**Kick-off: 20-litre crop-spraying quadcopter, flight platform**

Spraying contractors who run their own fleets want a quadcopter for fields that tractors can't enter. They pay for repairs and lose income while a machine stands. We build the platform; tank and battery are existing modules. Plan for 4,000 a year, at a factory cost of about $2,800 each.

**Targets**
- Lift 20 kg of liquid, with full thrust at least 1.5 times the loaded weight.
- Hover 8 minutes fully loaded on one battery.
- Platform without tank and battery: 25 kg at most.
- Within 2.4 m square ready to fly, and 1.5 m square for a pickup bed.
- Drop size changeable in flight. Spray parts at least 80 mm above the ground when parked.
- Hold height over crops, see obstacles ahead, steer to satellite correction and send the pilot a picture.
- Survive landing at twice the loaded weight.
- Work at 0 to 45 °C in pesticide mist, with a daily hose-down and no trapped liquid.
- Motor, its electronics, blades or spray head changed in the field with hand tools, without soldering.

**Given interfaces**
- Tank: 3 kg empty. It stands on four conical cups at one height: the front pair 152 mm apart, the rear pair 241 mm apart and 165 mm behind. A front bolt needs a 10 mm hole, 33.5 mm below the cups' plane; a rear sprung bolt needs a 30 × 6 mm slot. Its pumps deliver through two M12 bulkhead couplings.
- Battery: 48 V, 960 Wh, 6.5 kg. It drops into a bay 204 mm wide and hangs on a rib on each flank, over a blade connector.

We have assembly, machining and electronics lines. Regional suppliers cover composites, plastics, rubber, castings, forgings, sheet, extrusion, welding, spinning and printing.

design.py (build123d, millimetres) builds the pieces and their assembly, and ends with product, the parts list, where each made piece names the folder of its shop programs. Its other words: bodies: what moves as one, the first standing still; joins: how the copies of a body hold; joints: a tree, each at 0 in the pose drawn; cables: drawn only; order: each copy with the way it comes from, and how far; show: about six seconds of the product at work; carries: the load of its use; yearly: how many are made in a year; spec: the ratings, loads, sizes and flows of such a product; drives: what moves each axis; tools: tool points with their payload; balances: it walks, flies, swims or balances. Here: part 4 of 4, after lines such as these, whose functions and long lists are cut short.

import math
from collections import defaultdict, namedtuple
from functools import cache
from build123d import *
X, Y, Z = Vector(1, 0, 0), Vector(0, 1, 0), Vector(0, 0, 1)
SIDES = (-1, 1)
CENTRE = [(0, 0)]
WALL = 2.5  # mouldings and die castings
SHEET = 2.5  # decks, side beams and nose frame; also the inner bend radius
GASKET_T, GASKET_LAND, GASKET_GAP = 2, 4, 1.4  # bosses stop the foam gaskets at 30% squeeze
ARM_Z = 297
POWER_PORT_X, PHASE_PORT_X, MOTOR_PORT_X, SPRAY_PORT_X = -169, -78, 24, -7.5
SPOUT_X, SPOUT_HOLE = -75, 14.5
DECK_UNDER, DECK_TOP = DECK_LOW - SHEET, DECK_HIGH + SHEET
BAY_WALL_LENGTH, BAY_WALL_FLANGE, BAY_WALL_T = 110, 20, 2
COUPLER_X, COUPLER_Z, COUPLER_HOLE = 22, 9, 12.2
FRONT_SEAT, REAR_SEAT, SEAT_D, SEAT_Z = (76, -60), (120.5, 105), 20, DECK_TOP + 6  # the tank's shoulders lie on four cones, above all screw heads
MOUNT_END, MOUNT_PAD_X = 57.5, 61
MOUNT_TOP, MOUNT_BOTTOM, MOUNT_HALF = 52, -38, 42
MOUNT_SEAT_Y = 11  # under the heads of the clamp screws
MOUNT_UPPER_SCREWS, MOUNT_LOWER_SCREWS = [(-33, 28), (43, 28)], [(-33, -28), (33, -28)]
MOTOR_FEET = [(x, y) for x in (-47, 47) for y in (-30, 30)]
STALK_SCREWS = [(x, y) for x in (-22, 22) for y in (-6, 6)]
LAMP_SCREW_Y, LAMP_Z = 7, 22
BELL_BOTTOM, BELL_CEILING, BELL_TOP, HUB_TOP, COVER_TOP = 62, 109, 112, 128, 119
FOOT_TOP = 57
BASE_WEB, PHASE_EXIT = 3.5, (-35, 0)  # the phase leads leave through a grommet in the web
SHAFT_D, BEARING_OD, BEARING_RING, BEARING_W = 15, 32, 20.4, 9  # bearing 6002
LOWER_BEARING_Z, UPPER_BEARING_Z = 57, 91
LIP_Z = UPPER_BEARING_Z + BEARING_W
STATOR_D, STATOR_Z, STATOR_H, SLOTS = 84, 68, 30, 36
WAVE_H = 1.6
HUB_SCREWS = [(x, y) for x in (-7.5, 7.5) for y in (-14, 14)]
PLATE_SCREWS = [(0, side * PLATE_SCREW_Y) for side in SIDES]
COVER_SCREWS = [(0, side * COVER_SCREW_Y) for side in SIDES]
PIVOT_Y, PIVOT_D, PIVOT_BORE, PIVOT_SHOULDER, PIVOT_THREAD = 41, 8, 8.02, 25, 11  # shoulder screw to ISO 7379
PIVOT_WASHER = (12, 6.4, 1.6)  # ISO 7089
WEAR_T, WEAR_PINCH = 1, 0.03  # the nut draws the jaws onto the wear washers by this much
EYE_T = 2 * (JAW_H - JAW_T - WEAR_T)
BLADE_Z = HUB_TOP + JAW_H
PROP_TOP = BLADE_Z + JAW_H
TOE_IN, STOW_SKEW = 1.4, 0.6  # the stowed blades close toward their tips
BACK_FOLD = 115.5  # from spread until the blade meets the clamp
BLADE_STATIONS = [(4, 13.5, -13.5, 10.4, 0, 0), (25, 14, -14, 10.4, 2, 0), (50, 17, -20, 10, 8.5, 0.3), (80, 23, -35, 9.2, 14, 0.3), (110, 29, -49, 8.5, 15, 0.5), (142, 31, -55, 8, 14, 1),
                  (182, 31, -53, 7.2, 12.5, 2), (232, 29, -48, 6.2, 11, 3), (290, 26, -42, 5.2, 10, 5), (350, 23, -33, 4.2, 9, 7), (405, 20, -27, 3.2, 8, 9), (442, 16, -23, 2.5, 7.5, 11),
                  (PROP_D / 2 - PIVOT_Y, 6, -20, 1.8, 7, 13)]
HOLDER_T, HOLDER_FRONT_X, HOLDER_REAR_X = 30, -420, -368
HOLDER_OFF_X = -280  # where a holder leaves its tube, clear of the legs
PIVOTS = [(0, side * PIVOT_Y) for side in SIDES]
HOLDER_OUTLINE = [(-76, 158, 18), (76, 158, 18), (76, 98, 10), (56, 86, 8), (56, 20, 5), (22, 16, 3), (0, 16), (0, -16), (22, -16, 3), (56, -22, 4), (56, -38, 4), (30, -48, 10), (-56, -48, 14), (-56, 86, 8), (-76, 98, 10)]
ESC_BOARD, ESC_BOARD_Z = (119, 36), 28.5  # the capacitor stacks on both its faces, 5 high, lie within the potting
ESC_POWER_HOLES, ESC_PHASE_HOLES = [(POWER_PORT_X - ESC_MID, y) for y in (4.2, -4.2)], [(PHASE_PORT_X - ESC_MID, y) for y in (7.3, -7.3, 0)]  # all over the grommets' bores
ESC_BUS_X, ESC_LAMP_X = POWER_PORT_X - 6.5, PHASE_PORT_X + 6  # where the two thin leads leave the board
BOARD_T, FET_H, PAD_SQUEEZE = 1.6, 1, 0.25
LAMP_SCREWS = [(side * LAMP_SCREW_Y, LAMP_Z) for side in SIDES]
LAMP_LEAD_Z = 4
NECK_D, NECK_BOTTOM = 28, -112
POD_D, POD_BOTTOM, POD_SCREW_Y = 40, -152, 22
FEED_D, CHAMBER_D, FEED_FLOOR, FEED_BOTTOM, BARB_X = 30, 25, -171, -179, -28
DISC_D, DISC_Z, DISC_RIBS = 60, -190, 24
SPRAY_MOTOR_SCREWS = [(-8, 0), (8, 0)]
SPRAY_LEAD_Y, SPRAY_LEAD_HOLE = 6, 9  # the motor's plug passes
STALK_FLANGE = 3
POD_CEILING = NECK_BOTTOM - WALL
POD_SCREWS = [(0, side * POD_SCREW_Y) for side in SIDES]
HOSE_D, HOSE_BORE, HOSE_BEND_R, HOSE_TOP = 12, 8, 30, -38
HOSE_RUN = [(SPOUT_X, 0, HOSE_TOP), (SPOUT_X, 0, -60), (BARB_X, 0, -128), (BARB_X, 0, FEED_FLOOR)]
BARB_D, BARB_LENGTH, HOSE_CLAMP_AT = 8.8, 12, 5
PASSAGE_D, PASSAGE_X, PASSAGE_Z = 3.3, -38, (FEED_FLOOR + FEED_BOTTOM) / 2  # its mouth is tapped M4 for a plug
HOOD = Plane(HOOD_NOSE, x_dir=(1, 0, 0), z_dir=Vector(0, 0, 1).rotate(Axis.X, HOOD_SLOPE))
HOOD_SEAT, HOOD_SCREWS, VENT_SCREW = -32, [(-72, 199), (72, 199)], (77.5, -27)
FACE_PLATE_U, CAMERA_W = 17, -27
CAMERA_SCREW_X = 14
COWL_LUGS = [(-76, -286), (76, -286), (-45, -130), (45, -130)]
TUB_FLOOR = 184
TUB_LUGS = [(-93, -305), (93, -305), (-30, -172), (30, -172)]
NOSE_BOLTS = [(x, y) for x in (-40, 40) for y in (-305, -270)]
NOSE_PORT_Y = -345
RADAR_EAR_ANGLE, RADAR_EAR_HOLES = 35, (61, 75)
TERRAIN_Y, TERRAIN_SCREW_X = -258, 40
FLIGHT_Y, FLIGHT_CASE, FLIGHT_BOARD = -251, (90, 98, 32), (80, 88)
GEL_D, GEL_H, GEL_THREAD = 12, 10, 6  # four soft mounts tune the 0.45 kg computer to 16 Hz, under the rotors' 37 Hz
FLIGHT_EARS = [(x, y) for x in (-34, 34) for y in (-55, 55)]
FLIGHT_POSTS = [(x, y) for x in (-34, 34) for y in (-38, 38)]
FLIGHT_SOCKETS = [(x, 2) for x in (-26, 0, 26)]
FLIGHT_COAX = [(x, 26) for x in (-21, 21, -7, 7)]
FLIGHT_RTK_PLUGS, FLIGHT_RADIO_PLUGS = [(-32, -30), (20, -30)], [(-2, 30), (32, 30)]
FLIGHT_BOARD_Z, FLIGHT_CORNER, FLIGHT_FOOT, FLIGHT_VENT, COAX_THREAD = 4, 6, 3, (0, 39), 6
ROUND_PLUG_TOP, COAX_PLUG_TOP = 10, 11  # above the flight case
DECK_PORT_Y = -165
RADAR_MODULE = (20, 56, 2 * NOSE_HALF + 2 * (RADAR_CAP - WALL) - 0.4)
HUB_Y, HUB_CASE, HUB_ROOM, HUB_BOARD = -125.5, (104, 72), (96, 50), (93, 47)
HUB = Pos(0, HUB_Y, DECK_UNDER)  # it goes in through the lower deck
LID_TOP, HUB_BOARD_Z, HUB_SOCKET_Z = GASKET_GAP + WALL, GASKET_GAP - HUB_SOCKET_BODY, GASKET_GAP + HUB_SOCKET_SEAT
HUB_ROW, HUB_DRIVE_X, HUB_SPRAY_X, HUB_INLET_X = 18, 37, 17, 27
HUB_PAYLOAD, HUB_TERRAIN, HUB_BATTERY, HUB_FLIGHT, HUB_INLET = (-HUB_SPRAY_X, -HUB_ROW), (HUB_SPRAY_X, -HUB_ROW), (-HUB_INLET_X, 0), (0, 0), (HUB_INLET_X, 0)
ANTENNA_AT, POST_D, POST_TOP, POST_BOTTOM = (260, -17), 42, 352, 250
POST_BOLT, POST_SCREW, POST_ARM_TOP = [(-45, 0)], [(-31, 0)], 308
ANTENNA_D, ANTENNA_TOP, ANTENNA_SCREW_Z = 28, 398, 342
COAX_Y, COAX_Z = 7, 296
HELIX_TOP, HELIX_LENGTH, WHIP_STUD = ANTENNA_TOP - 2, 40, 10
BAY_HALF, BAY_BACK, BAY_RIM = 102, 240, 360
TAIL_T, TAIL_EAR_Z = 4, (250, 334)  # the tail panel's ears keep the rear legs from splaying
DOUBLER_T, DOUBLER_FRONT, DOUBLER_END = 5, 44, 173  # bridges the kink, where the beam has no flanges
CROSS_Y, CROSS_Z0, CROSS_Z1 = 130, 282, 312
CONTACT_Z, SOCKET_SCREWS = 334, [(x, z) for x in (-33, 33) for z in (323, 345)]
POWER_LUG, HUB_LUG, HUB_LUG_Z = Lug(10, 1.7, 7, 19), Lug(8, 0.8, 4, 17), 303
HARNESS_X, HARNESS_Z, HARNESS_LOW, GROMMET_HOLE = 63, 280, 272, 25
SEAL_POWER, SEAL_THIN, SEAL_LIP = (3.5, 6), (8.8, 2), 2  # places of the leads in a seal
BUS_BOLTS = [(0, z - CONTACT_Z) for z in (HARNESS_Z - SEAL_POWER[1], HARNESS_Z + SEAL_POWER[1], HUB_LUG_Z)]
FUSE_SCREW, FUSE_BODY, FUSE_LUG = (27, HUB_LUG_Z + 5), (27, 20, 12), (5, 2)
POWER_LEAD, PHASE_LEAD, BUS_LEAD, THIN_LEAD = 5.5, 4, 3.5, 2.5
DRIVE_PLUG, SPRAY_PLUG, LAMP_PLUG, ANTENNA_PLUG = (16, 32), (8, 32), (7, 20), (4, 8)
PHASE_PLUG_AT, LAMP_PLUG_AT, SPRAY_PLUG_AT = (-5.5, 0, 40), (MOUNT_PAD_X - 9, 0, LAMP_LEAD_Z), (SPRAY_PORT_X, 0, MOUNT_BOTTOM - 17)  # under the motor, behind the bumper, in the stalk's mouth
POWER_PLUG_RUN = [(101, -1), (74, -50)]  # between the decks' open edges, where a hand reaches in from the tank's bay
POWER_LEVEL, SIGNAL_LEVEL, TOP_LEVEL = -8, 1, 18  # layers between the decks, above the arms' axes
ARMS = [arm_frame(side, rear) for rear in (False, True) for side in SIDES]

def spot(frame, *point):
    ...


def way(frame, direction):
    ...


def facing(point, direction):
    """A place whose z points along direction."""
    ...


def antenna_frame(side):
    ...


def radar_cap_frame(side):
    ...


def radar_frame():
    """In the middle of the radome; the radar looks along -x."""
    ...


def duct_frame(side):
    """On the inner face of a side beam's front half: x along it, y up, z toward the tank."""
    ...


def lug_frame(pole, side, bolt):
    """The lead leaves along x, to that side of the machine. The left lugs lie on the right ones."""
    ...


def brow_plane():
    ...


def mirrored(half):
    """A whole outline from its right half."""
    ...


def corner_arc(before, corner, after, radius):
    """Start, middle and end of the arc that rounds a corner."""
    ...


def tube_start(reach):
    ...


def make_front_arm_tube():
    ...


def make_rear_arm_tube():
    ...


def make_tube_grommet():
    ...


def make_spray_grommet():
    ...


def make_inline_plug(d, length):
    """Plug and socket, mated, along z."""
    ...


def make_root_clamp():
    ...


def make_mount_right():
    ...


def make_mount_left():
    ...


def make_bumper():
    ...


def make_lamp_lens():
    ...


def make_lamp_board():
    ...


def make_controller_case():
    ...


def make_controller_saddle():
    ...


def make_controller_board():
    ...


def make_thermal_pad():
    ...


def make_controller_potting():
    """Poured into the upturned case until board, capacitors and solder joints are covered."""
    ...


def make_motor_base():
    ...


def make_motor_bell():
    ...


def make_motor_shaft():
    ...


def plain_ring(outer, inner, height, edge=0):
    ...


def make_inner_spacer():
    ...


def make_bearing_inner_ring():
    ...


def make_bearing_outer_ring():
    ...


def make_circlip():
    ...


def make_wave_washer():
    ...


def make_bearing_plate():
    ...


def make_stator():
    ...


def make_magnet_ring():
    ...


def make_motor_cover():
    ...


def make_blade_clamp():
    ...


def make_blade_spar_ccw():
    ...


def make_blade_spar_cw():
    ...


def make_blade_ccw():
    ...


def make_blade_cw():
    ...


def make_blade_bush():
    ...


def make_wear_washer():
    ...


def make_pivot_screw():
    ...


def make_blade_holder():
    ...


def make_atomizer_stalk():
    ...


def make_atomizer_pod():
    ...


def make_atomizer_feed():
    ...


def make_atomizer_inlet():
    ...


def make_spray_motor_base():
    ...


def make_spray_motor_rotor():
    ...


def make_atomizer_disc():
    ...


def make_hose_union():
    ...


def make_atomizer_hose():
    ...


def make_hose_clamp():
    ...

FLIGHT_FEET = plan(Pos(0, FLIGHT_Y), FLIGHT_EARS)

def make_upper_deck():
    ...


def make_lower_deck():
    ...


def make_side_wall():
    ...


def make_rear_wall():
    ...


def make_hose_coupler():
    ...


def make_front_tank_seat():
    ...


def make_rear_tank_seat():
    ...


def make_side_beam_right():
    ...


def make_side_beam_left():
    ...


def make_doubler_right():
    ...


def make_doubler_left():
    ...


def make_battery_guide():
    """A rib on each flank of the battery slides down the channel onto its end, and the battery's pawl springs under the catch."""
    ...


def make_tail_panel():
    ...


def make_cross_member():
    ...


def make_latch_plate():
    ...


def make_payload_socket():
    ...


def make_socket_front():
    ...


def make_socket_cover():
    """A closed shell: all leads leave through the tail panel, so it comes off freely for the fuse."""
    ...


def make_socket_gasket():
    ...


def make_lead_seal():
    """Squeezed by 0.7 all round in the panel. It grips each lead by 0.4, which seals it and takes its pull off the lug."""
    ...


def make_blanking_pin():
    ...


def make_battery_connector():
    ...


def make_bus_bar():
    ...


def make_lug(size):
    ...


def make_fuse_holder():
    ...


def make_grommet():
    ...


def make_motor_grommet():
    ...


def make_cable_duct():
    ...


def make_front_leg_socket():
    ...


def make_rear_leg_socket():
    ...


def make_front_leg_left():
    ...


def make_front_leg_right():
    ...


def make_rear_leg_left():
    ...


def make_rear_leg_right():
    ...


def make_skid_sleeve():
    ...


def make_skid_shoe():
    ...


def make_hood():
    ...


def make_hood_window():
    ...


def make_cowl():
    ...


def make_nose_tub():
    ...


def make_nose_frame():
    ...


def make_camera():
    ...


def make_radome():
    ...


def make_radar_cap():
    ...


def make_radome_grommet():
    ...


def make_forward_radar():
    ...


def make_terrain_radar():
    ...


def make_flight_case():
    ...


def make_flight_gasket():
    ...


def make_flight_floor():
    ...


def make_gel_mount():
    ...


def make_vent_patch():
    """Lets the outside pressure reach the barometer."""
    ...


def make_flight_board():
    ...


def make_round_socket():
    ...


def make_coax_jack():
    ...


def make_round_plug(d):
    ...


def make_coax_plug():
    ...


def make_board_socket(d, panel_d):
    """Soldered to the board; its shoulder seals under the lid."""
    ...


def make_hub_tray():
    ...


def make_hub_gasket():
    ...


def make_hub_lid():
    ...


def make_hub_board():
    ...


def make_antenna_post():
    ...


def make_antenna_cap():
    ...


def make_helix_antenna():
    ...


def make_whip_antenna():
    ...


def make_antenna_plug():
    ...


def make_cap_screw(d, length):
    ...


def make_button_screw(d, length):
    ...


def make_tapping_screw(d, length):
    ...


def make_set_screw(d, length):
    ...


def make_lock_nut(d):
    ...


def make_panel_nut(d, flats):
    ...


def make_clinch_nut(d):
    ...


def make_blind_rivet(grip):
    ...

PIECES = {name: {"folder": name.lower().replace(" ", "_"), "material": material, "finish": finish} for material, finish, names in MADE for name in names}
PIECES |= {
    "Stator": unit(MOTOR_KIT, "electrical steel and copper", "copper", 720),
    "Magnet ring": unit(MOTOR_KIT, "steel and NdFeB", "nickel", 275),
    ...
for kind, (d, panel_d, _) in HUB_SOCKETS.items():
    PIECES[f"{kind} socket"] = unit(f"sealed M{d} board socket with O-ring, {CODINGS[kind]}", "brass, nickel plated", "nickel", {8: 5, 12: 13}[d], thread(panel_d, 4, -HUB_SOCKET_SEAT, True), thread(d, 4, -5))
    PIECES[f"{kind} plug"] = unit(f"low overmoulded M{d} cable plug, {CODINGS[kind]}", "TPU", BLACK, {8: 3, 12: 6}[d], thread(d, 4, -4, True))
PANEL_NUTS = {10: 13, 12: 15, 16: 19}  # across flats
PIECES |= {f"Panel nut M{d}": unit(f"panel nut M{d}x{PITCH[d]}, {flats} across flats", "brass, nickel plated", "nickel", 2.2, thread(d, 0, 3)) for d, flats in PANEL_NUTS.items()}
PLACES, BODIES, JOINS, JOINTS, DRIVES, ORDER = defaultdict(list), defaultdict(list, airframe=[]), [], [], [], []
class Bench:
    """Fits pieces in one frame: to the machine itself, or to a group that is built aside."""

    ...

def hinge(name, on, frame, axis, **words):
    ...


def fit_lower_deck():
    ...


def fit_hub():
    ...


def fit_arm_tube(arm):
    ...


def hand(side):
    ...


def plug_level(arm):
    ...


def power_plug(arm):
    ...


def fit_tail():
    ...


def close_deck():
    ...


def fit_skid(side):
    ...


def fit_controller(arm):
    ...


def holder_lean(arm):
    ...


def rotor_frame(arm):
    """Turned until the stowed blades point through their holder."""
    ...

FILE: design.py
def build_motor(arm):
    bench, rotor = Bench(arm.at, f"{arm.name} motor"), f"{arm.name} rotor"
    base = bench.put("Motor base")
    bench.fasten("Motor grommet", [PHASE_EXIT], MOUNT_TOP + BASE_WEB, join=(base, "snap"))
    stator = bench.put("Stator", Z, [Pos(0, 0, STATOR_Z)], join=(base, "glue"))

    def bearing(z):
        bench.put("Bearing outer ring", -Z, [Pos(0, 0, z)])
        inner = bench.put("Bearing inner ring", -Z, [Pos(0, 0, z)], rotor)
        bench.with_last()
        return inner

    upper = bearing(UPPER_BEARING_Z)
    bench.put("Inner spacer", -Z, [Pos(0, 0, LOWER_BEARING_Z + BEARING_W)], rotor)
    lower = bearing(LOWER_BEARING_Z)  # its outer ring slides in the base, so the wave washer preloads both bearings through their balls
    top = Bench(rotor_frame(arm), f"{arm.name} bell")
    bell = top.put("Motor bell", body=rotor)
    magnets = top.put("Magnet ring", -Z, [Pos(0, 0, STATOR_Z - 1)], rotor, (bell, "glue"))
    shaft = top.put("Motor shaft", body=rotor, join=(bell, "press"), travel=80)
    bench.take(top)  # balanced to G2.5 with putty inside the spokes
    JOINS.extend([inner, shaft, "press"] for inner in (upper, lower))
    bench.put("Circlip", -Z, [Pos(0, 0, LOWER_BEARING_Z - 1)], rotor, (shaft, "snap"), 10)
    bench.put("Wave washer", -Z, [Pos(0, 0, LOWER_BEARING_Z - WAVE_H)])
    bench.put("Bearing plate", -Z)
    bench.fasten("Button screw M3x8", PLATE_SCREWS, MOUNT_TOP - WALL, -Z)
    hinge(rotor, "airframe", arm.at * Pos(0, 0, STATOR_Z), Z * arm.sense)
    DRIVES.append({"joint": rotor, "by": [stator, magnets], "rated": 6, "peak": 11, "speed": 2900 * 6, "brake": False})
    return bench


def fit_arm_end(arm):
    bench = Bench(arm.at)
    tube = f"{'Rear' if arm.rear else 'Front'} arm tube-{SIDES.index(arm.side) + 1}"
    bench.put("Mount left", Y, join=(tube, "clamp"))
    bench.put("Mount right", -Y, join=(tube, "clamp"))
    bench.at(Plane.XZ.location).fasten("Cap screw M5x20", MOUNT_UPPER_SCREWS + MOUNT_LOWER_SCREWS, MOUNT_SEAT_Y, travel=55)
    bench.put("Phase plug", Z, [facing(PHASE_PLUG_AT, X)])
    bench.put("Lamp plug", X, [facing(LAMP_PLUG_AT, X)], travel=25)
    bench.take(build_motor(arm))
    bench.fasten("Cap screw M5x12", MOTOR_FEET, FOOT_TOP)
    bumper = bench.put("Bumper", X)
    end = bench.at(Plane.YZ.location)
    end.put("Lamp board", Z, [Pos(0, LAMP_Z, MOUNT_PAD_X + WALL)])
    end.fasten("Button screw M3x10", LAMP_SCREWS, MOUNT_PAD_X + WALL + BOARD_T, travel=30)
    bench.put("Lamp lens", X, join=(bumper, "glue"))  # a bead of silicone, peeled off to reach the screws


def fit_atomizer(arm):
    bench, head, spinner = Bench(arm.at), Bench(arm.at, f"{arm.name} spray head"), f"{hand(arm.side)} atomizer"
    head.put("Atomizer pod")
    base = head.put("Spray motor base", -Z, [Pos(0, 0, POD_CEILING)])
    rotor = head.put("Spray motor rotor", -Z, [Pos(0, 0, POD_CEILING)], spinner)
    head.with_last()
    head.put("Atomizer stalk")
    head.fasten("Cap screw M3x8", SPRAY_MOTOR_SCREWS, NECK_BOTTOM + WALL, travel=85)
    head.put("Spray plug", Z, [Pos(SPRAY_PLUG_AT)], travel=40)
    bench.take(head, -Z, 20)
    bench.fasten("Cap screw M3x10", STALK_SCREWS, MOUNT_BOTTOM - STALK_FLANGE, -Z)
    nozzle = Bench(arm.at, f"{arm.name} feed")
    feed = nozzle.put("Atomizer feed")
    inlet = nozzle.put("Atomizer inlet", -Z, join=(feed, "weld"))  # ultrasonic
    nozzle.at(Plane.YZ.location).fasten("Set screw M4x8", [(0, PASSAGE_Z)], PASSAGE_X, -Z)  # with thread sealant; it comes out for cleaning
    line = Bench(arm.at, f"{arm.name} hose")
    hose = line.put("Atomizer hose")
    line.put("Hose clamp", -Z, [Pos(BARB_X, 0, FEED_FLOOR + HOSE_CLAMP_AT)], join=(hose, "crimp"), travel=10)
    line.put("Hose clamp", Z, [Pos(SPOUT_X, 0, HOSE_TOP - HOSE_CLAMP_AT)], join=(hose, "crimp"), travel=10)
    line.put("Hose union", Z, [Pos(HOSE_RUN[0])], join=(hose, "press"), travel=15)
    nozzle.take(line, travel=15)  # both ears are pinched once the spigots are in
    JOINS.append([hose, inlet, "press"])
    bench.take(nozzle, -Z, 50)
    bench.fasten("Cap screw M3x8", POD_SCREWS, POD_BOTTOM - WALL, -Z)
    bench.put("Atomizer disc", -Z, body=spinner, travel=20)
    bench.fasten("Lock nut M4", CENTRE, DISC_Z, -Z, body=spinner)
    hinge(spinner, "airframe", arm.at * Pos(0, 0, POD_CEILING), Z)
    DRIVES.append({"joint": spinner, "by": [base, rotor], "rated": 0.05, "peak": 0.09, "speed": 16000 * 6, "brake": False})


def fit_nose():
    bench, nose = Bench(), Bench(group="nose")
    frame = nose.put("Nose frame")
    face = nose.at(HOOD.location * Plane.XZ.offset(-FACE_PLATE_U).location)
    face.fasten("Clinch nut M3", mirrored([VENT_SCREW]), -SHEET, -Z, join=(frame, "press"))
    ear_holes = [(x, 0) for x in RADAR_EAR_HOLES]
    for side in SIDES:
        nose.at(radar_cap_frame(side)).fasten("Clinch nut M4", ear_holes, -SHEET, -Z, join=(frame, "press"))
    nose.fasten("Grommet", [(0, NOSE_PORT_Y)], DECK_UNDER)
    face.put("Camera", Z, [Pos(0, CAMERA_W)])
    face.fasten("Button screw M3x8", mirrored([(CAMERA_SCREW_X, CAMERA_W)]), -SHEET, -Z)
    radar, middle = Bench(group="radar"), radar_frame()
    radome = radar.put("Radome", places=[middle])
    radar.put("Radar cap", -X, [radar_cap_frame(-1)], join=(radome, "glue"))
    radar.put("Forward radar", X, [middle], travel=160)
    radar.put("Radar cap", X, [radar_cap_frame(1)], join=(radome, "glue"))
    radar.at(middle).put("Radome grommet", X, [Rot(0, 90, 0)], travel=12)
    nose.take(radar, -Z)
    for side in SIDES:
        nose.at(radar_cap_frame(side)).fasten("Button screw M4x8", ear_holes, WALL)
    bench.take(nose, -Z)
    bench.fasten("Button screw M5x8", NOSE_BOLTS, DECK_UNDER - SHEET, -Z)
    belly = Bench(group="belly")
    belly.put("Nose tub")
    belly.put("Terrain radar", -Z, [Pos(0, TERRAIN_Y, TUB_FLOOR)])
    belly.fasten("Button screw M4x8", mirrored([(TERRAIN_SCREW_X, TERRAIN_Y)]), TUB_FLOOR + WALL)
    bench.take(belly, -Z, 140)
    bench.fasten("Button screw M4x8", TUB_LUGS, DECK_UNDER - WALL, -Z)


FLIGHT = Pos(0, FLIGHT_Y, DECK_TOP + GEL_H + SHEET + GASKET_GAP)


def fit_avionics():
    bench, computer = Bench(), Bench(FLIGHT, "flight computer")
    case = computer.put("Flight case")
    computer.fasten("Vent patch", [FLIGHT_VENT], FLIGHT_CASE[2], join=(case, "glue"))
    computer.fasten("Round socket", FLIGHT_SOCKETS, FLIGHT_CASE[2], travel=20)
    computer.put("Panel nut M16", -Z, [Location((*p, FLIGHT_CASE[2] - WALL), (180, 0, 30)) for p in FLIGHT_SOCKETS])
    computer.fasten("Coax jack", FLIGHT_COAX, FLIGHT_CASE[2])
    computer.put("Flight board", -Z, [Pos(0, 0, FLIGHT_BOARD_Z)])
    computer.fasten("Button screw M3x8", FLIGHT_POSTS, FLIGHT_BOARD_Z, -Z)
    bench.fasten("Gel mount", FLIGHT_FEET, DECK_TOP)
    bench.put("Flight floor", Z, [Pos(0, FLIGHT_Y, DECK_TOP + GEL_H)])
    bench.put("Flight gasket", Z, [FLIGHT * Pos(0, 0, -GASKET_GAP)])
    bench.take(computer)
    bench.at(FLIGHT).fasten("Button screw M4x12", FLIGHT_EARS, FLIGHT_FOOT)
    bench.at(FLIGHT).fasten("Round plug", FLIGHT_SOCKETS, FLIGHT_CASE[2])
    bench.at(FLIGHT).fasten("Coax plug", FLIGHT_COAX, FLIGHT_CASE[2])
    bench.put("Cowl", travel=80)
    bench.fasten("Button screw M4x8", COWL_LUGS, DECK_TOP + WALL)
    top = bench.at(HOOD.location)
    hood = top.put("Hood", travel=80)
    top.fasten("Tapping screw 3.5x13", HOOD_SCREWS, HOOD_SEAT + WALL, travel=35)
    top.at(Plane.XZ.location).fasten("Button screw M3x8", mirrored([VENT_SCREW]), WALL - FACE_PLATE_U, travel=25)
    top.at(brow_plane().location).put("Hood window", join=(hood, "glue"))


def fit_antenna(side):
    bench, mast = Bench(antenna_frame(side)), Bench(antenna_frame(side), f"{hand(side)} antenna")
    bench.put("Antenna post", X)
    bench.fasten("Tapping screw 3.5x13", POST_SCREW, DECK_UNDER, -Z)
    bench.fasten("Cap screw M5x65", POST_BOLT, DECK_TOP)
    bench.fasten("Lock nut M5", POST_BOLT, DECK_UNDER, -Z)
    whip = Bench(antenna_frame(side), f"{hand(side)} whip")  # each lead is drawn out of the post and pushed onto its antenna
    rod = whip.put("Whip antenna", places=[Pos(0, 0, POST_BOTTOM)])
    whip.fasten("Antenna plug", CENTRE, POST_BOTTOM + WHIP_STUD, join=(rod, "press"))
    bench.take(whip, -Z, 30)
    bench.fasten("Panel nut M10", CENTRE, POST_BOTTOM + 4, travel=110)
    cap = mast.put("Antenna cap")
    helix = mast.put("Helix antenna", -Z, [Pos(0, 0, HELIX_TOP)], join=(cap, "glue"), travel=70)
    mast.fasten("Antenna plug", CENTRE, HELIX_TOP - HELIX_LENGTH, -Z, join=(helix, "press"))
    bench.take(mast)
    for way_in in SIDES:
        bench.at(Plane.XZ.location).fasten("Tapping screw 2.9x9.5", [(0, ANTENNA_SCREW_Z)], way_in * (POST_D / 2 - 0.6), Z * way_in)


SPREAD, RELEASED, DRAWN_BACK, LAID_DOWN = {}, {}, {}, {}


def fit_propeller(arm):
    bench, rotor, sense = Bench(rotor_frame(arm)), f"{arm.name} rotor", "ccw" if arm.sense > 0 else "cw"
    bench.put("Motor cover", body=rotor)
    bench.fasten("Button screw M3x12", COVER_SCREWS, COVER_TOP, body=rotor)
    propeller = Bench(rotor_frame(arm), f"{arm.name} propeller")
    propeller.put("Blade clamp", Z, [Pos(0, 0, HUB_TOP)], rotor)
    for side, letter in zip(SIDES, "ab"):
        name, pivot = f"{arm.name} blade {letter}", Pos(0, side * PIVOT_Y, BLADE_Z)
        past = side * TOE_IN + arm.sense * STOW_SKEW
        washer = propeller.put("Wear washer", Z, [pivot * Pos(0, 0, -EYE_T / 2 - WEAR_T)], rotor)
        moulding = Bench(bench.frame * pivot * Rot(0, 0, 180 + past), name)  # the two of a rotor are paired within 0.2 g
        bush = moulding.put("Blade bush", body=name)
        spar = moulding.put(f"Blade spar {sense}", body=name, join=(bush, "overmould"))
        blade = moulding.put(f"Blade {sense}", body=name, join=(spar, "overmould"))
        JOINS.append([blade, bush, "overmould"])
        propeller.take(moulding, Y * side)
        propeller.put("Wear washer", Z, [pivot * Pos(0, 0, EYE_T / 2 - WEAR_PINCH)], rotor)
        SPREAD[name] = -90 * side - past
        hinge(name, rotor, bench.frame * pivot, Z, range=sorted((0, SPREAD[name] - BACK_FOLD * side)), holds_by=[washer, blade])
    propeller.put("Blade clamp", Z, [Location((0, 0, PROP_TOP), (180, 0, 0))], rotor)
    propeller.fasten("Pivot screw", PIVOTS, PROP_TOP, travel=40, body=rotor)
    propeller.fasten("Washer M6", PIVOTS, HUB_TOP, -Z, body=rotor)
    propeller.fasten("Lock nut M6", PIVOTS, HUB_TOP - PIVOT_WASHER[2], -Z, body=rotor)
    bench.take(propeller)
    bench.fasten("Button screw M5x35", HUB_SCREWS, PROP_TOP, body=rotor)
    holder, x = f"{arm.name} holder", HOLDER_REAR_X if arm.rear else HOLDER_FRONT_X
    mouth = -1 if arm.rear and arm.side > 0 else 1
    slide = BLADE_STATIONS[-1][0] + x + HOLDER_T / 2 + 1
    seat = arm.at * Location((x, 0, 0), (holder_lean(arm), 0, 90 - 90 * mouth))
    Bench(seat).put("Blade holder", body=holder, path=[list(way(arm.at, X * -slide)), list(way(seat, Y * -90))])
    drop, swing = (ARM_Z - HOLDER_OUTLINE[1][0] - 1) / math.cos(math.radians(holder_lean(arm))), holder_lean(arm) - 90 * mouth
    RELEASED[f"{holder}.slide"], DRAWN_BACK[f"{holder}.slide"], LAID_DOWN[f"{holder}.turn"] = slide, x - HOLDER_OFF_X, swing
    JOINTS.append({"name": holder, "type": "turn-slide", "on": "airframe", "moves": holder, "at": list(spot(seat, 0, 0, -drop)), "axis": list(way(arm.at, -X)),
                   "range": {"slide": [x - HOLDER_OFF_X, slide], "turn": sorted((0, swing))}, "loose": True,
                   "after": {**{name: angle for name, angle in SPREAD.items() if name.startswith(arm.name)}, f"{holder}.slide": x - HOLDER_OFF_X}})


fit_lower_deck()
for arm in ARMS:
    fit_arm_tube(arm)
fit_tail()
close_deck()
for side in SIDES:
    fit_skid(side)
for arm in ARMS:
    fit_controller(arm)
    fit_arm_end(arm)
    if arm.rear:
        fit_atomizer(arm)
fit_hub()
fit_nose()
fit_avionics()
for side in SIDES:
    fit_antenna(side)
for arm in ARMS:
    fit_propeller(arm)


# ---------------------------------------------------------------- Harness and hoses

# The leads of controllers, motors, lamps, antennas and hub have 100 mm of slack, so that each plug can be drawn out and parted. They are drawn taut


def cable(d, colour, corners):
    """A cable through corners, each rounded to a little over three diameters."""
    corners = [Vector(c) for c in corners]
    through = [(corners[0], corners[1] - corners[0])]
    for before, corner, after in zip(corners, corners[1:], corners[2:]):
        start, _, end = corner_arc(before, corner, after, 3.3 * d)
        through += [(start, corner - before), (end, after - corner)]
    through.append((corners[-1], corners[-1] - corners[-2]))
    return {"d": d, "finish": f"{colour} plastic", "through": [["airframe", list(p), list(t.normalized())] for p, t in through]}


def plugged(d, colour, corners, plug):
    """The two leads of a run that a drive plug parts; each ends in its half."""
    corners, at = [Vector(c) for c in corners], plug.position
    k = min(range(1, len(corners)), key=lambda n: Edge.make_line(corners[n - 1], corners[n]).distance_to(at))
    along = (corners[k] - corners[k - 1]).normalized()
    middle, half = corners[k] + along * (at - corners[k]).dot(along), along * (DRIVE_PLUG[1] / 2 - 3)
    return cable(d, colour, [*corners[:k], middle - half]), cable(d, colour, [middle + half, *corners[k:]])


def abreast(corners, left, up):
    """The corners of a wire that lies to the left of a run's centre line, and above it."""
    corners = [Vector(c) for c in corners]
    normals = [Z.cross(b - a).normalized() for a, b in zip(corners, corners[1:])]
    return [c + (m + n) * (left / (1 + m.dot(n))) + Z * up for c, m, n in zip(corners, normals[:1] + normals, normals + normals[-1:])]


def hub_plug(x, y, rise):
    return [spot(HUB, x, y, HUB_SOCKET_Z + ROUND_PLUG_TOP), (x, HUB_Y + y, rise)]


def tail_run(side):
    """The bundle's centre line: from its seal under the battery and through the duct to the power plugs."""
    duct = [spot(duct_frame(side), side * x, 1, 8.5) for x in (-37, 37)]
    return [(side * HARNESS_X, 226, HARNESS_Z), (side * 85, 170, HARNESS_LOW), (side * 87, 126, HARNESS_LOW), *duct, *((side * x, y, ARM_Z + POWER_LEVEL) for x, y in POWER_PLUG_RUN)]


def thin_run(side, level, y, z):
    """A thin lead that comes down from y, z in the socket's cover, passes the seal and lies outside the bundle."""
    x, hole = side * (HARNESS_X + SEAL_THIN[0]), HARNESS_Z + level * SEAL_THIN[1]
    return [(x, y, z), (x, y, hole), (x, 226, hole), *abreast(tail_run(side), side * 7.2, level * 1.3)[1:]]


def arm_cables(arm):
    side, mouth, tier = arm.side, tube_start(arm.reach), -1 if arm.rear else 1

    def inside(*corners):
        return [spot(arm.at, *c) for c in corners]

    bends, before_mouth = ([(59.5, -76)], 56) if arm.rear else ([(70, -70), (66, -105)], 28)
    turn = [*((side * x, y, ARM_Z + POWER_LEVEL) for x, y in bends), *inside((mouth - before_mouth, 0, POWER_LEVEL))]
    for pole, colour, (_, y) in zip((1, -1), ("red", "black"), ESC_POWER_HOLES):
        lug, x = spot(lug_frame(pole, side, BUS_BOLTS[tier > 0]), POWER_LUG.reach, 0, POWER_LUG.barrel / 2), side * (HARNESS_X + pole * SEAL_POWER[0])
        run = abreast([*tail_run(side), *turn, *inside((mouth, 0, POWER_LEVEL))], 3 * pole * side, 3 * tier)[1:-1]
        run[4:6] = [p + Z * (plug_level(arm) - 3 * tier) for p in run[4:6]]
        twist = [(mouth + 60, -y, POWER_LEVEL), (mouth + 120, 0, POWER_LEVEL + y), (mouth + 180, y, POWER_LEVEL)] if side < 0 else []
        yield from plugged(POWER_LEAD, colour, [lug, (x, lug.Y, lug.Z), (x, 226, lug.Z), *run, *inside(*twist, (POWER_PORT_X, y, POWER_LEVEL), (POWER_PORT_X, y, ESC_BOARD_Z))], power_plug(arm))
    yield cable(BUS_LEAD, "grey", [*hub_plug(side * HUB_DRIVE_X, -tier * HUB_ROW, ARM_Z + SIGNAL_LEVEL), *inside((mouth - 26, 0, SIGNAL_LEVEL), (ESC_BUS_X, 0, SIGNAL_LEVEL), (ESC_BUS_X, 0, ESC_BOARD_Z))])
    for (_, y), lane in zip(ESC_PHASE_HOLES, (PHASE_LEAD, -PHASE_LEAD, 0)):
        to_motor = [(MOTOR_PORT_X, 0), (MOTOR_PORT_X, PHASE_PLUG_AT[2]), (PHASE_EXIT[0], PHASE_PLUG_AT[2]), (PHASE_EXIT[0], STATOR_Z - 5)]
        yield from plugged(PHASE_LEAD, "black", inside((PHASE_PORT_X, y, ESC_BOARD_Z), (PHASE_PORT_X, y, 0), *((x, lane, z) for x, z in to_motor)), arm.at * Pos(PHASE_PLUG_AT))
    yield cable(THIN_LEAD, "grey", inside((ESC_LAMP_X, 0, ESC_BOARD_Z), *((x, y, LAMP_LEAD_Z) for x, y in ((ESC_LAMP_X, 0), (-20, 0), (0, 9), (26, 9), (39, 0), (MOUNT_PAD_X + WALL, 0)))))
    if arm.rear:
        to_pod = inside((mouth - 26, side * 12, SIGNAL_LEVEL), (-150, side * 12, SIGNAL_LEVEL), (-72, side * 10, -7), (-45, 0, -7), (SPRAY_PORT_X, 0, -7), (SPRAY_PORT_X, 0, -76),
                        (0, SPRAY_LEAD_Y, -98), (0, SPRAY_LEAD_Y, POD_CEILING))
        yield cable(BUS_LEAD, "grey", [*hub_plug(side * HUB_SPRAY_X, HUB_ROW, ARM_Z + SIGNAL_LEVEL), *to_pod])
        yield cable(8, "#e6dcc0", [(side * COUPLER_X, -86, ARM_Z + COUPLER_Z), (side * COUPLER_X, -122, ARM_Z + COUPLER_Z), *inside((mouth - 82, 0, COUPLER_Z), (mouth, 0, 12), (-400, -side * 9, 9), (-200, -side * 12.5, 0),
                                   (-150, -side * 12.5, 0), (-115, 0, 6), (SPOUT_X, 0, 6), (SPOUT_X, 0, HOSE_TOP + 11))])

def hub_supply_cables():
    """From the plus bar through the fuse to the hub, and from the minus bar."""
    minus, plus = (spot(lug_frame(pole, 1, BUS_BOLTS[2]), HUB_LUG.reach, 0, HUB_LUG.barrel / 2) for pole in SIDES)
    fuse, top = Vector(FUSE_SCREW[0] + FUSE_LUG[0] + FUSE_BODY[0], BAY_BACK + TAIL_T + FUSE_BODY[2] / 2, FUSE_SCREW[1]), ARM_Z + TOP_LEVEL
    yield cable(THIN_LEAD, "red", [plus, (fuse.X + 8.5, plus.Y, plus.Z), fuse + (8.5, 0, -5), fuse - Z * 5])
    red = [fuse + Z * 5, (HARNESS_X + SEAL_THIN[0], fuse.Y, fuse.Z + 5), *thin_run(1, 1, 267, fuse.Z + 5)]
    black = [minus, minus + X * 25, *thin_run(1, -1, 272, minus.Z - 7)]
    for colour, start, level in (("red", red, 1), ("black", black, -1)):
        x, z = HUB_INLET_X - level * 1.3, top + level * 1.3
        yield cable(THIN_LEAD, colour, [*start, (76, -70 + level * 2, z), (62, HUB_Y + 20, z), (x + 16, HUB_Y, z), *hub_plug(x, 0, z)[::-1]])


def flight_pigtails():
    """Inside the case. Their loops are long enough to plug them with the board held beside it."""
    lid, card = FLIGHT_CASE[2], FLIGHT_BOARD_Z + BOARD_T
    for x, y in FLIGHT_SOCKETS:  # ribbons
        loop = [(y - 2, lid - 15), (y - 2, card + 7.2), (y - 14, card + 7.2), (y - 22, card + 19), (-42, card + 19), (-42, card + 5.8), (y - 4, card + 5.8), (y - 4, card + 1.5)]
        yield cable(1.2, "grey", [spot(FLIGHT, x, *p) for p in loop])
    for (x, y), plug in zip(FLIGHT_COAX, FLIGHT_RTK_PLUGS + FLIGHT_RADIO_PLUGS):
        side = 1 if x > 0 else -1
        loop = [(side * 39, 14, card + 8), (side * 39, -22, card + 8)] if plug in FLIGHT_RTK_PLUGS else [(x, 41, card + 8), (side * 27, 41, card + 8), (side * 27, 32, card + 13), (side * 12, 32, card + 15), (side * 12, 18, card + 15), (plug[0], 18, card + 15)]
        yield cable(1.2, "black", [spot(FLIGHT, *p) for p in [(x, y, lid - COAX_THREAD), (x, y, card + 8), *loop, (*plug, loop[-1][2]), (*plug, card + 1)]])


def body_cables():
    lid, top = FLIGHT_CASE[2], ARM_Z + TOP_LEVEL
    left, middle, right = (spot(FLIGHT, *p, lid + ROUND_PLUG_TOP) for p in FLIGHT_SOCKETS)
    under = CONTACT_Z - 23
    yield cable(THIN_LEAD, "grey", [(0, 250, under + 10), (0, 250, under), (-30, 250, under), *thin_run(-1, 1, 266, under), (-80, -62, top - 3), (-56, HUB_Y + 12, top - 3), *hub_plug(*HUB_BATTERY, top - 3)[::-1]])
    in_duct, over_plugs = abreast(tail_run(-1), 0, 7.2)[3:5], abreast(tail_run(-1), 0, 20)[5:]
    yield cable(BUS_LEAD, "grey", [(-24, CROSS_Y - 5, 287), (-84, CROSS_Y - 5, 287), *in_duct, over_plugs[0], (-66, -62, top), (-58, -124, top + 1), *hub_plug(*HUB_PAYLOAD, top + 1)[::-1]])
    yield cable(BUS_LEAD, "black", [middle, middle + Z * 18, spot(FLIGHT, 0, 46, lid + 12), (0, DECK_PORT_Y - 1, 341), (0, DECK_PORT_Y - 1, 302), *hub_plug(*HUB_FLIGHT, 300)[::-1]])
    yield cable(BUS_LEAD, "black", [left, left + Z * 18, spot(FLIGHT, -24, -46, lid + 9), HOOD.from_local_coords((0, 70, CAMERA_W)), HOOD.from_local_coords((0, FACE_PLATE_U, CAMERA_W))])
    drip_loop = [(-3, NOSE_PORT_Y + 3, 252), (0, -370, 236), *(spot(radar_frame(), x, 0, 0) for x in (54, RADAR_MODULE[0] / 2))]
    yield cable(BUS_LEAD, "black", [right, right + Z * 18, spot(FLIGHT, 24, -50, lid + 9), (4, NOSE_PORT_Y + 4, 335), *drip_loop])
    yield cable(BUS_LEAD, "black", [*hub_plug(*HUB_TERRAIN, 300), (5, NOSE_PORT_Y + 2, 296), (5, NOSE_PORT_Y + 2, 240), (0, TERRAIN_Y, 228), (0, TERRAIN_Y, TUB_FLOOR)])
    for (x, y), plug in zip(FLIGHT_COAX, FLIGHT_RTK_PLUGS + FLIGHT_RADIO_PLUGS):
        side, helix = (1 if x > 0 else -1), plug in FLIGHT_RTK_PLUGS
        jack, lift, lane = spot(FLIGHT, x, y, lid + COAX_PLUG_TOP), 1.1 if helix else -1.1, ANTENNA_AT[1] - COAX_Y
        port = (side * 6.5, DECK_PORT_Y - 2) if helix else (side * 3.5, DECK_PORT_Y - 6)
        end = (side * ANTENNA_AT[0], ANTENNA_AT[1], HELIX_TOP - HELIX_LENGTH - ANTENNA_PLUG[1] if helix else POST_BOTTOM + WHIP_STUD + ANTENNA_PLUG[1])
        yield cable(2, "black", [jack, jack + Z * 11, spot(FLIGHT, x, 46, lid + 12), (*port, 340), (*port, top + lift), (side * 132, -82, top + lift), (side * 166, -81, COAX_Z + 8 + lift),
                                 (side * 195, lane, COAX_Z + lift), (end[0], lane, COAX_Z + lift), end])


def copies(piece, shape):
    return [place * shape for place in PLACES[piece]]


if __name__ == "__main__":
    assembly = Compound(children=[
        *copies("Lower deck", make_lower_deck()),  # Lower deck
        *copies("Side wall", make_side_wall()),  # Side wall
        *copies("Rear wall", make_rear_wall()),  # Rear wall
        *copies("Hose coupler", make_hose_coupler()),  # Hose coupler
        *copies("Root clamp", make_root_clamp()),  # Root clamp
        *copies("Front arm tube", make_front_arm_tube()),  # Front arm tube
        *copies("Rear arm tube", make_rear_arm_tube()),  # Rear arm tube
        *copies("Cross member", make_cross_member()),  # Cross member
        *copies("Latch plate", make_latch_plate()),  # Latch plate
        *copies("Payload socket", make_payload_socket()),  # Payload socket
        *copies("Side beam left", make_side_beam_left()),  # Side beam left
        *copies("Cable duct", make_cable_duct()),  # Cable duct
        *copies("Side beam right", make_side_beam_right()),  # Side beam right
        *copies("Doubler left", make_doubler_left()),  # Doubler left
        *copies("Doubler right", make_doubler_right()),  # Doubler right
        *copies("Battery guide", make_battery_guide()),  # Battery guide
        *copies("Rear tank seat", make_rear_tank_seat()),  # Rear tank seat
        *copies("Tail panel", make_tail_panel()),  # Tail panel
        *copies("Fuse holder", make_fuse_holder()),  # Fuse holder
        *copies("Grommet", make_grommet()),  # Grommet
        *copies("Battery connector", make_battery_connector()),  # Battery connector
        *copies("Bus bar", make_bus_bar()),  # Bus bar
        *copies("Power lug", make_lug(POWER_LUG)),  # Power lug
        *copies("Hub lug", make_lug(HUB_LUG)),  # Hub lug
        *copies("Lead seal", make_lead_seal()),  # Lead seal
        *copies("Blanking pin", make_blanking_pin()),  # Blanking pin
        *copies("Socket front", make_socket_front()),  # Socket front
        *copies("Socket gasket", make_socket_gasket()),  # Socket gasket
        *copies("Socket cover", make_socket_cover()),  # Socket cover
        *copies("Rear leg socket", make_rear_leg_socket()),  # Rear leg socket
        *copies("Power plug", make_inline_plug(*DRIVE_PLUG)),  # Power plug
        *copies("Upper deck", make_upper_deck()),  # Upper deck
        *copies("Front tank seat", make_front_tank_seat()),  # Front tank seat
        *copies("Front leg socket", make_front_leg_socket()),  # Front leg socket
        *copies("Front leg left", make_front_leg_left()),  # Front leg left
        *copies("Skid sleeve", make_skid_sleeve()),  # Skid sleeve
        *copies("Rear leg left", make_rear_leg_left()),  # Rear leg left
        *copies("Front leg right", make_front_leg_right()),  # Front leg right
        *copies("Rear leg right", make_rear_leg_right()),  # Rear leg right
        *copies("Skid shoe", make_skid_shoe()),  # Skid shoe
        *copies("Tube grommet", make_tube_grommet()),  # Tube grommet
        *copies("Spray grommet", make_spray_grommet()),  # Spray grommet
        *copies("Controller case", make_controller_case()),  # Controller case
        *copies("Thermal pad", make_thermal_pad()),  # Thermal pad
        *copies("Controller board", make_controller_board()),  # Controller board
        *copies("Controller potting", make_controller_potting()),  # Controller potting
        *copies("Controller saddle", make_controller_saddle()),  # Controller saddle
        *copies("Mount left", make_mount_left()),  # Mount left
        *copies("Mount right", make_mount_right()),  # Mount right
        *copies("Phase plug", make_inline_plug(*DRIVE_PLUG)),  # Phase plug
        *copies("Lamp plug", make_inline_plug(*LAMP_PLUG)),  # Lamp plug
        *copies("Motor base", make_motor_base()),  # Motor base
        *copies("Motor grommet", make_motor_grommet()),  # Motor grommet
        *copies("Stator", make_stator()),  # Stator
        *copies("Bearing outer ring", make_bearing_outer_ring()),  # Bearing outer ring
        *copies("Bearing inner ring", make_bearing_inner_ring()),  # Bearing inner ring
        *copies("Inner spacer", make_inner_spacer()),  # Inner spacer
        *copies("Motor bell", make_motor_bell()),  # Motor bell
        *copies("Magnet ring", make_magnet_ring()),  # Magnet ring
        *copies("Motor shaft", make_motor_shaft()),  # Motor shaft
        *copies("Circlip", make_circlip()),  # Circlip
        *copies("Wave washer", make_wave_washer()),  # Wave washer
        *copies("Bearing plate", make_bearing_plate()),  # Bearing plate
        *copies("Bumper", make_bumper()),  # Bumper
        *copies("Lamp board", make_lamp_board()),  # Lamp board
        *copies("Lamp lens", make_lamp_lens()),  # Lamp lens
        *copies("Atomizer pod", make_atomizer_pod()),  # Atomizer pod
        *copies("Spray motor base", make_spray_motor_base()),  # Spray motor base
        *copies("Spray motor rotor", make_spray_motor_rotor()),  # Spray motor rotor
        *copies("Atomizer stalk", make_atomizer_stalk()),  # Atomizer stalk
        *copies("Spray plug", make_inline_plug(*SPRAY_PLUG)),  # Spray plug
        *copies("Atomizer feed", make_atomizer_feed()),  # Atomizer feed
        *copies("Atomizer inlet", make_atomizer_inlet()),  # Atomizer inlet
        *copies("Atomizer hose", make_atomizer_hose()),  # Atomizer hose
        *copies("Hose clamp", make_hose_clamp()),  # Hose clamp
        *copies("Hose union", make_hose_union()),  # Hose union
        *copies("Atomizer disc", make_atomizer_disc()),  # Atomizer disc
        *copies("Hub tray", make_hub_tray()),  # Hub tray
        *copies("Hub board", make_hub_board()),  # Hub board
        *copies("Hub lid", make_hub_lid()),  # Hub lid
        *copies("Hub gasket", make_hub_gasket()),  # Hub gasket
        *copies("Drive socket", make_board_socket(8, 10)),  # Drive socket
        *copies("Drive plug", make_round_plug(8)),  # Drive plug
        *copies("Outlet socket", make_board_socket(8, 10)),  # Outlet socket
        *copies("Outlet plug", make_round_plug(8)),  # Outlet plug
        *copies("Sensor socket", make_board_socket(8, 10)),  # Sensor socket
        *copies("Sensor plug", make_round_plug(8)),  # Sensor plug
        *copies("Flight socket", make_board_socket(12, 16)),  # Flight socket
        *copies("Flight plug", make_round_plug(12)),  # Flight plug
        *copies("Inlet socket", make_board_socket(12, 16)),  # Inlet socket
        *copies("Inlet plug", make_round_plug(12)),  # Inlet plug
        *copies("Nose frame", make_nose_frame()),  # Nose frame
        *copies("Camera", make_camera()),  # Camera
        *copies("Radome", make_radome()),  # Radome
        *copies("Radar cap", make_radar_cap()),  # Radar cap
        *copies("Forward radar", make_forward_radar()),  # Forward radar
        *copies("Radome grommet", make_radome_grommet()),  # Radome grommet
        *copies("Nose tub", make_nose_tub()),  # Nose tub
        *copies("Terrain radar", make_terrain_radar()),  # Terrain radar
        *copies("Flight case", make_flight_case()),  # Flight case
        *copies("Vent patch", make_vent_patch()),  # Vent patch
        *copies("Round socket", make_round_socket()),  # Round socket
        *copies("Coax jack", make_coax_jack()),  # Coax jack
        *copies("Flight board", make_flight_board()),  # Flight board
        *copies("Flight gasket", make_flight_gasket()),  # Flight gasket
        *copies("Flight floor", make_flight_floor()),  # Flight floor
        *copies("Gel mount", make_gel_mount()),  # Gel mount
        *copies("Round plug", make_round_plug(12)),  # Round plug
        *copies("Coax plug", make_coax_plug()),  # Coax plug
        *copies("Cowl", make_cowl()),  # Cowl
        *copies("Hood", make_hood()),  # Hood
        *copies("Hood window", make_hood_window()),  # Hood window
        *copies("Antenna post", make_antenna_post()),  # Antenna post
        *copies("Whip antenna", make_whip_antenna()),  # Whip antenna
        *copies("Antenna cap", make_antenna_cap()),  # Antenna cap
        *copies("Helix antenna", make_helix_antenna()),  # Helix antenna
        *copies("Antenna plug", make_antenna_plug()),  # Antenna plug
        *copies("Motor cover", make_motor_cover()),  # Motor cover
        *copies("Blade clamp", make_blade_clamp()),  # Blade clamp
        *copies("Wear washer", make_wear_washer()),  # Wear washer
        *copies("Blade bush", make_blade_bush()),  # Blade bush
        *copies("Blade spar cw", make_blade_spar_cw()),  # Blade spar cw
        *copies("Blade spar ccw", make_blade_spar_ccw()),  # Blade spar ccw
        *copies("Blade cw", make_blade_cw()),  # Blade cw
        *copies("Pivot screw", make_pivot_screw()),  # Pivot screw
        *copies("Blade holder", make_blade_holder()),  # Blade holder
        *copies("Blade ccw", make_blade_ccw()),  # Blade ccw
        *copies("Button screw M3x10", make_button_screw(3, 10)),  # Button screw M3x10
        *copies("Button screw M3x12", make_button_screw(3, 12)),  # Button screw M3x12
        *copies("Button screw M3x5", make_button_screw(3, 5)),  # Button screw M3x5
        *copies("Button screw M3x6", make_button_screw(3, 6)),  # Button screw M3x6
        *copies("Button screw M3x8", make_button_screw(3, 8)),  # Button screw M3x8
        *copies("Button screw M4x10", make_button_screw(4, 10)),  # Button screw M4x10
        *copies("Button screw M4x12", make_button_screw(4, 12)),  # Button screw M4x12
        *copies("Button screw M4x20", make_button_screw(4, 20)),  # Button screw M4x20
        *copies("Button screw M4x40", make_button_screw(4, 40)),  # Button screw M4x40
        *copies("Button screw M4x8", make_button_screw(4, 8)),  # Button screw M4x8
        *copies("Button screw M5x10", make_button_screw(5, 10)),  # Button screw M5x10
        *copies("Button screw M5x12", make_button_screw(5, 12)),  # Button screw M5x12
        *copies("Button screw M5x16", make_button_screw(5, 16)),  # Button screw M5x16
        *copies("Button screw M5x20", make_button_screw(5, 20)),  # Button screw M5x20
        *copies("Button screw M5x35", make_button_screw(5, 35)),  # Button screw M5x35
        *copies("Button screw M5x8", make_button_screw(5, 8)),  # Button screw M5x8
        *copies("Cap screw M3x10", make_cap_screw(3, 10)),  # Cap screw M3x10
        *copies("Cap screw M3x8", make_cap_screw(3, 8)),  # Cap screw M3x8
        *copies("Cap screw M4x35", make_cap_screw(4, 35)),  # Cap screw M4x35
        *copies("Cap screw M5x12", make_cap_screw(5, 12)),  # Cap screw M5x12
        *copies("Cap screw M5x20", make_cap_screw(5, 20)),  # Cap screw M5x20
        *copies("Cap screw M5x65", make_cap_screw(5, 65)),  # Cap screw M5x65
        *copies("Clinch nut M3", make_clinch_nut(3)),  # Clinch nut M3
        *copies("Clinch nut M4", make_clinch_nut(4)),  # Clinch nut M4
        *copies("Clinch nut M5", make_clinch_nut(5)),  # Clinch nut M5
        *copies("Doubler rivet", make_blind_rivet(SHEET + DOUBLER_T)),  # Doubler rivet
        *copies("Lock nut M4", make_lock_nut(4)),  # Lock nut M4
        *copies("Lock nut M5", make_lock_nut(5)),  # Lock nut M5
        *copies("Lock nut M6", make_lock_nut(6)),  # Lock nut M6
        *copies("Long rivet", make_blind_rivet(2 * SHEET + DOUBLER_T)),  # Long rivet
        *copies("Panel nut M10", make_panel_nut(10, PANEL_NUTS[10])),  # Panel nut M10
        *copies("Panel nut M12", make_panel_nut(12, PANEL_NUTS[12])),  # Panel nut M12
        *copies("Panel nut M16", make_panel_nut(16, PANEL_NUTS[16])),  # Panel nut M16
        *copies("Set screw M4x8", make_set_screw(4, 8)),  # Set screw M4x8
        *copies("Short rivet", make_blind_rivet(SHEET + BAY_WALL_T)),  # Short rivet
        *copies("Tapping screw 2.9x9.5", make_tapping_screw(2.9, 9.5)),  # Tapping screw 2.9x9.5
        *copies("Tapping screw 3.5x13", make_tapping_screw(3.5, 13)),  # Tapping screw 3.5x13
        *copies("Tapping screw 3.5x22", make_tapping_screw(3.5, 22)),  # Tapping screw 3.5x22
        *copies("Washer M6", plain_ring(*PIVOT_WASHER)),  # Washer M6
    ])

ROTORS = [drive["joint"] for drive in DRIVES if "rotor" in drive["joint"]]
ATOMIZERS = [drive["joint"] for drive in DRIVES if "atomizer" in drive["joint"]]

product = {
    "name": "Agricultural spraying quadcopter, 20 litre class",
    "yearly": 4000,
    "pieces": PIECES,
    "bodies": dict(BODIES),
    "joins": JOINS,  # every screw in a metal thread without a lock nut also gets threadlocker
    "joints": JOINTS,
    "drives": DRIVES,  # a rotor lifts 126 N in loaded hover, at 2200 rpm and 5.9 N m, and 220 N at 2900 rpm and 10.8 N m
    "tools": [{"on": "Upper deck-1", "at": [0, (FRONT_SEAT[1] + REAR_SEAT[1]) / 2, SEAT_Z], "payload_kg": 20}],
    "balances": True,
    # Rails
    #   48 V, 125 A in hover and 300 A at peak: 13-cell battery with its own protection and pre-charge, on the battery connector and its two bus bars.
    #   48 V, 8 A: from the bus bars through the 15 A fuse to the hub board, which has a fuse for each of its three 48 V outlets and two converters.
    #   12 V, 0.2 A: first converter on the hub board, for the flight computer alone.
    #   12 V, 0.7 A: second converter, for both radars and the camera, each behind a 0.5 A fuse. Through a diode it also backs up the flight computer.
    #   12 V, 0.3 A and 3.3 V: converters on each controller board, for its gate drivers and processor and, behind a fuse, its lamp.
    # Buses
    #   The drive bus joins only the flight computer and the four controllers, in leads that carry no supply. All else is on the auxiliary bus.
    # Loads
    #   Each rotor motor: its controller board, by three phase leads (98 A at peak) and the phase plug under the motor.
    #   Each controller: 8 mm2 red and black leads (75 A at peak) from lugs on the bus bars, with a power plug, and a grey bus lead from the hub.
    #   Each lamp: the controller board of its arm, by a twin lead with a plug behind the bumper.
    #   Each atomizer motor: its built-in driver, by a grey lead with 48 V and the bus from the hub, with a plug in the stalk.
    #   Payload socket (pumps and level sensor of the tank): 48 V and the bus from the hub.
    #   Camera and forward radar: round sockets of the flight computer. Terrain radar: the hub. Four antennas: coaxial leads with a plug at each end.
    #   The battery reports its charge on the bus, by a grey lead from its connector to the hub.
    # The motors have neither brake nor encoder. There is no stop button: disarming stops the drives, and pulling the battery isolates them.
    "cables": [*(c for arm in ARMS for c in arm_cables(arm)), *hub_supply_cables(), *flight_pigtails(), *body_cables()],
    "order": ORDER,  # leads and hoses are threaded before their lugs are crimped and the upper deck goes on, and have no steps here
    "show": [
        {"move": RELEASED, "seconds": 0.6},
        {"move": SPREAD, "seconds": 1.2},
        {"move": DRAWN_BACK, "seconds": 0.4},
        {"move": LAID_DOWN, "seconds": 0.6},
        {"light": True, "seconds": 0.2},
        {"move": {**dict.fromkeys(ROTORS, 2160), **dict.fromkeys(ATOMIZERS, 4320)}, "seconds": 3.5, "steady": True},
    ],
    "carries": [{"on": [f"{end} tank seat-{k}" for end in ("Front", "Rear") for k in (1, 2)], "newtons": 226},  # full tank
                {"on": ["Battery guide-1", "Battery guide-2"], "newtons": 64}],
    "spec": {
        "grams": 19500,
        "volts": 48,
        "watts": 6000,  # in hover
        "loads": [{"on": f"Motor base-{k}", "newtons": 220, "way": list(Z), "at": list(spot(arm.at, 0, 0, LIP_Z))} for k, arm in enumerate(ARMS, 1)],  # full thrust
        "flows": [{"of": "water", "in": list(spot(arm.at, SPOUT_X, 0, HOSE_TOP + 11)), "out": list(spot(arm.at, 6.6, 0, FEED_BOTTOM + 0.8)), "bore": 2} for arm in ARMS if arm.rear],
    },
}
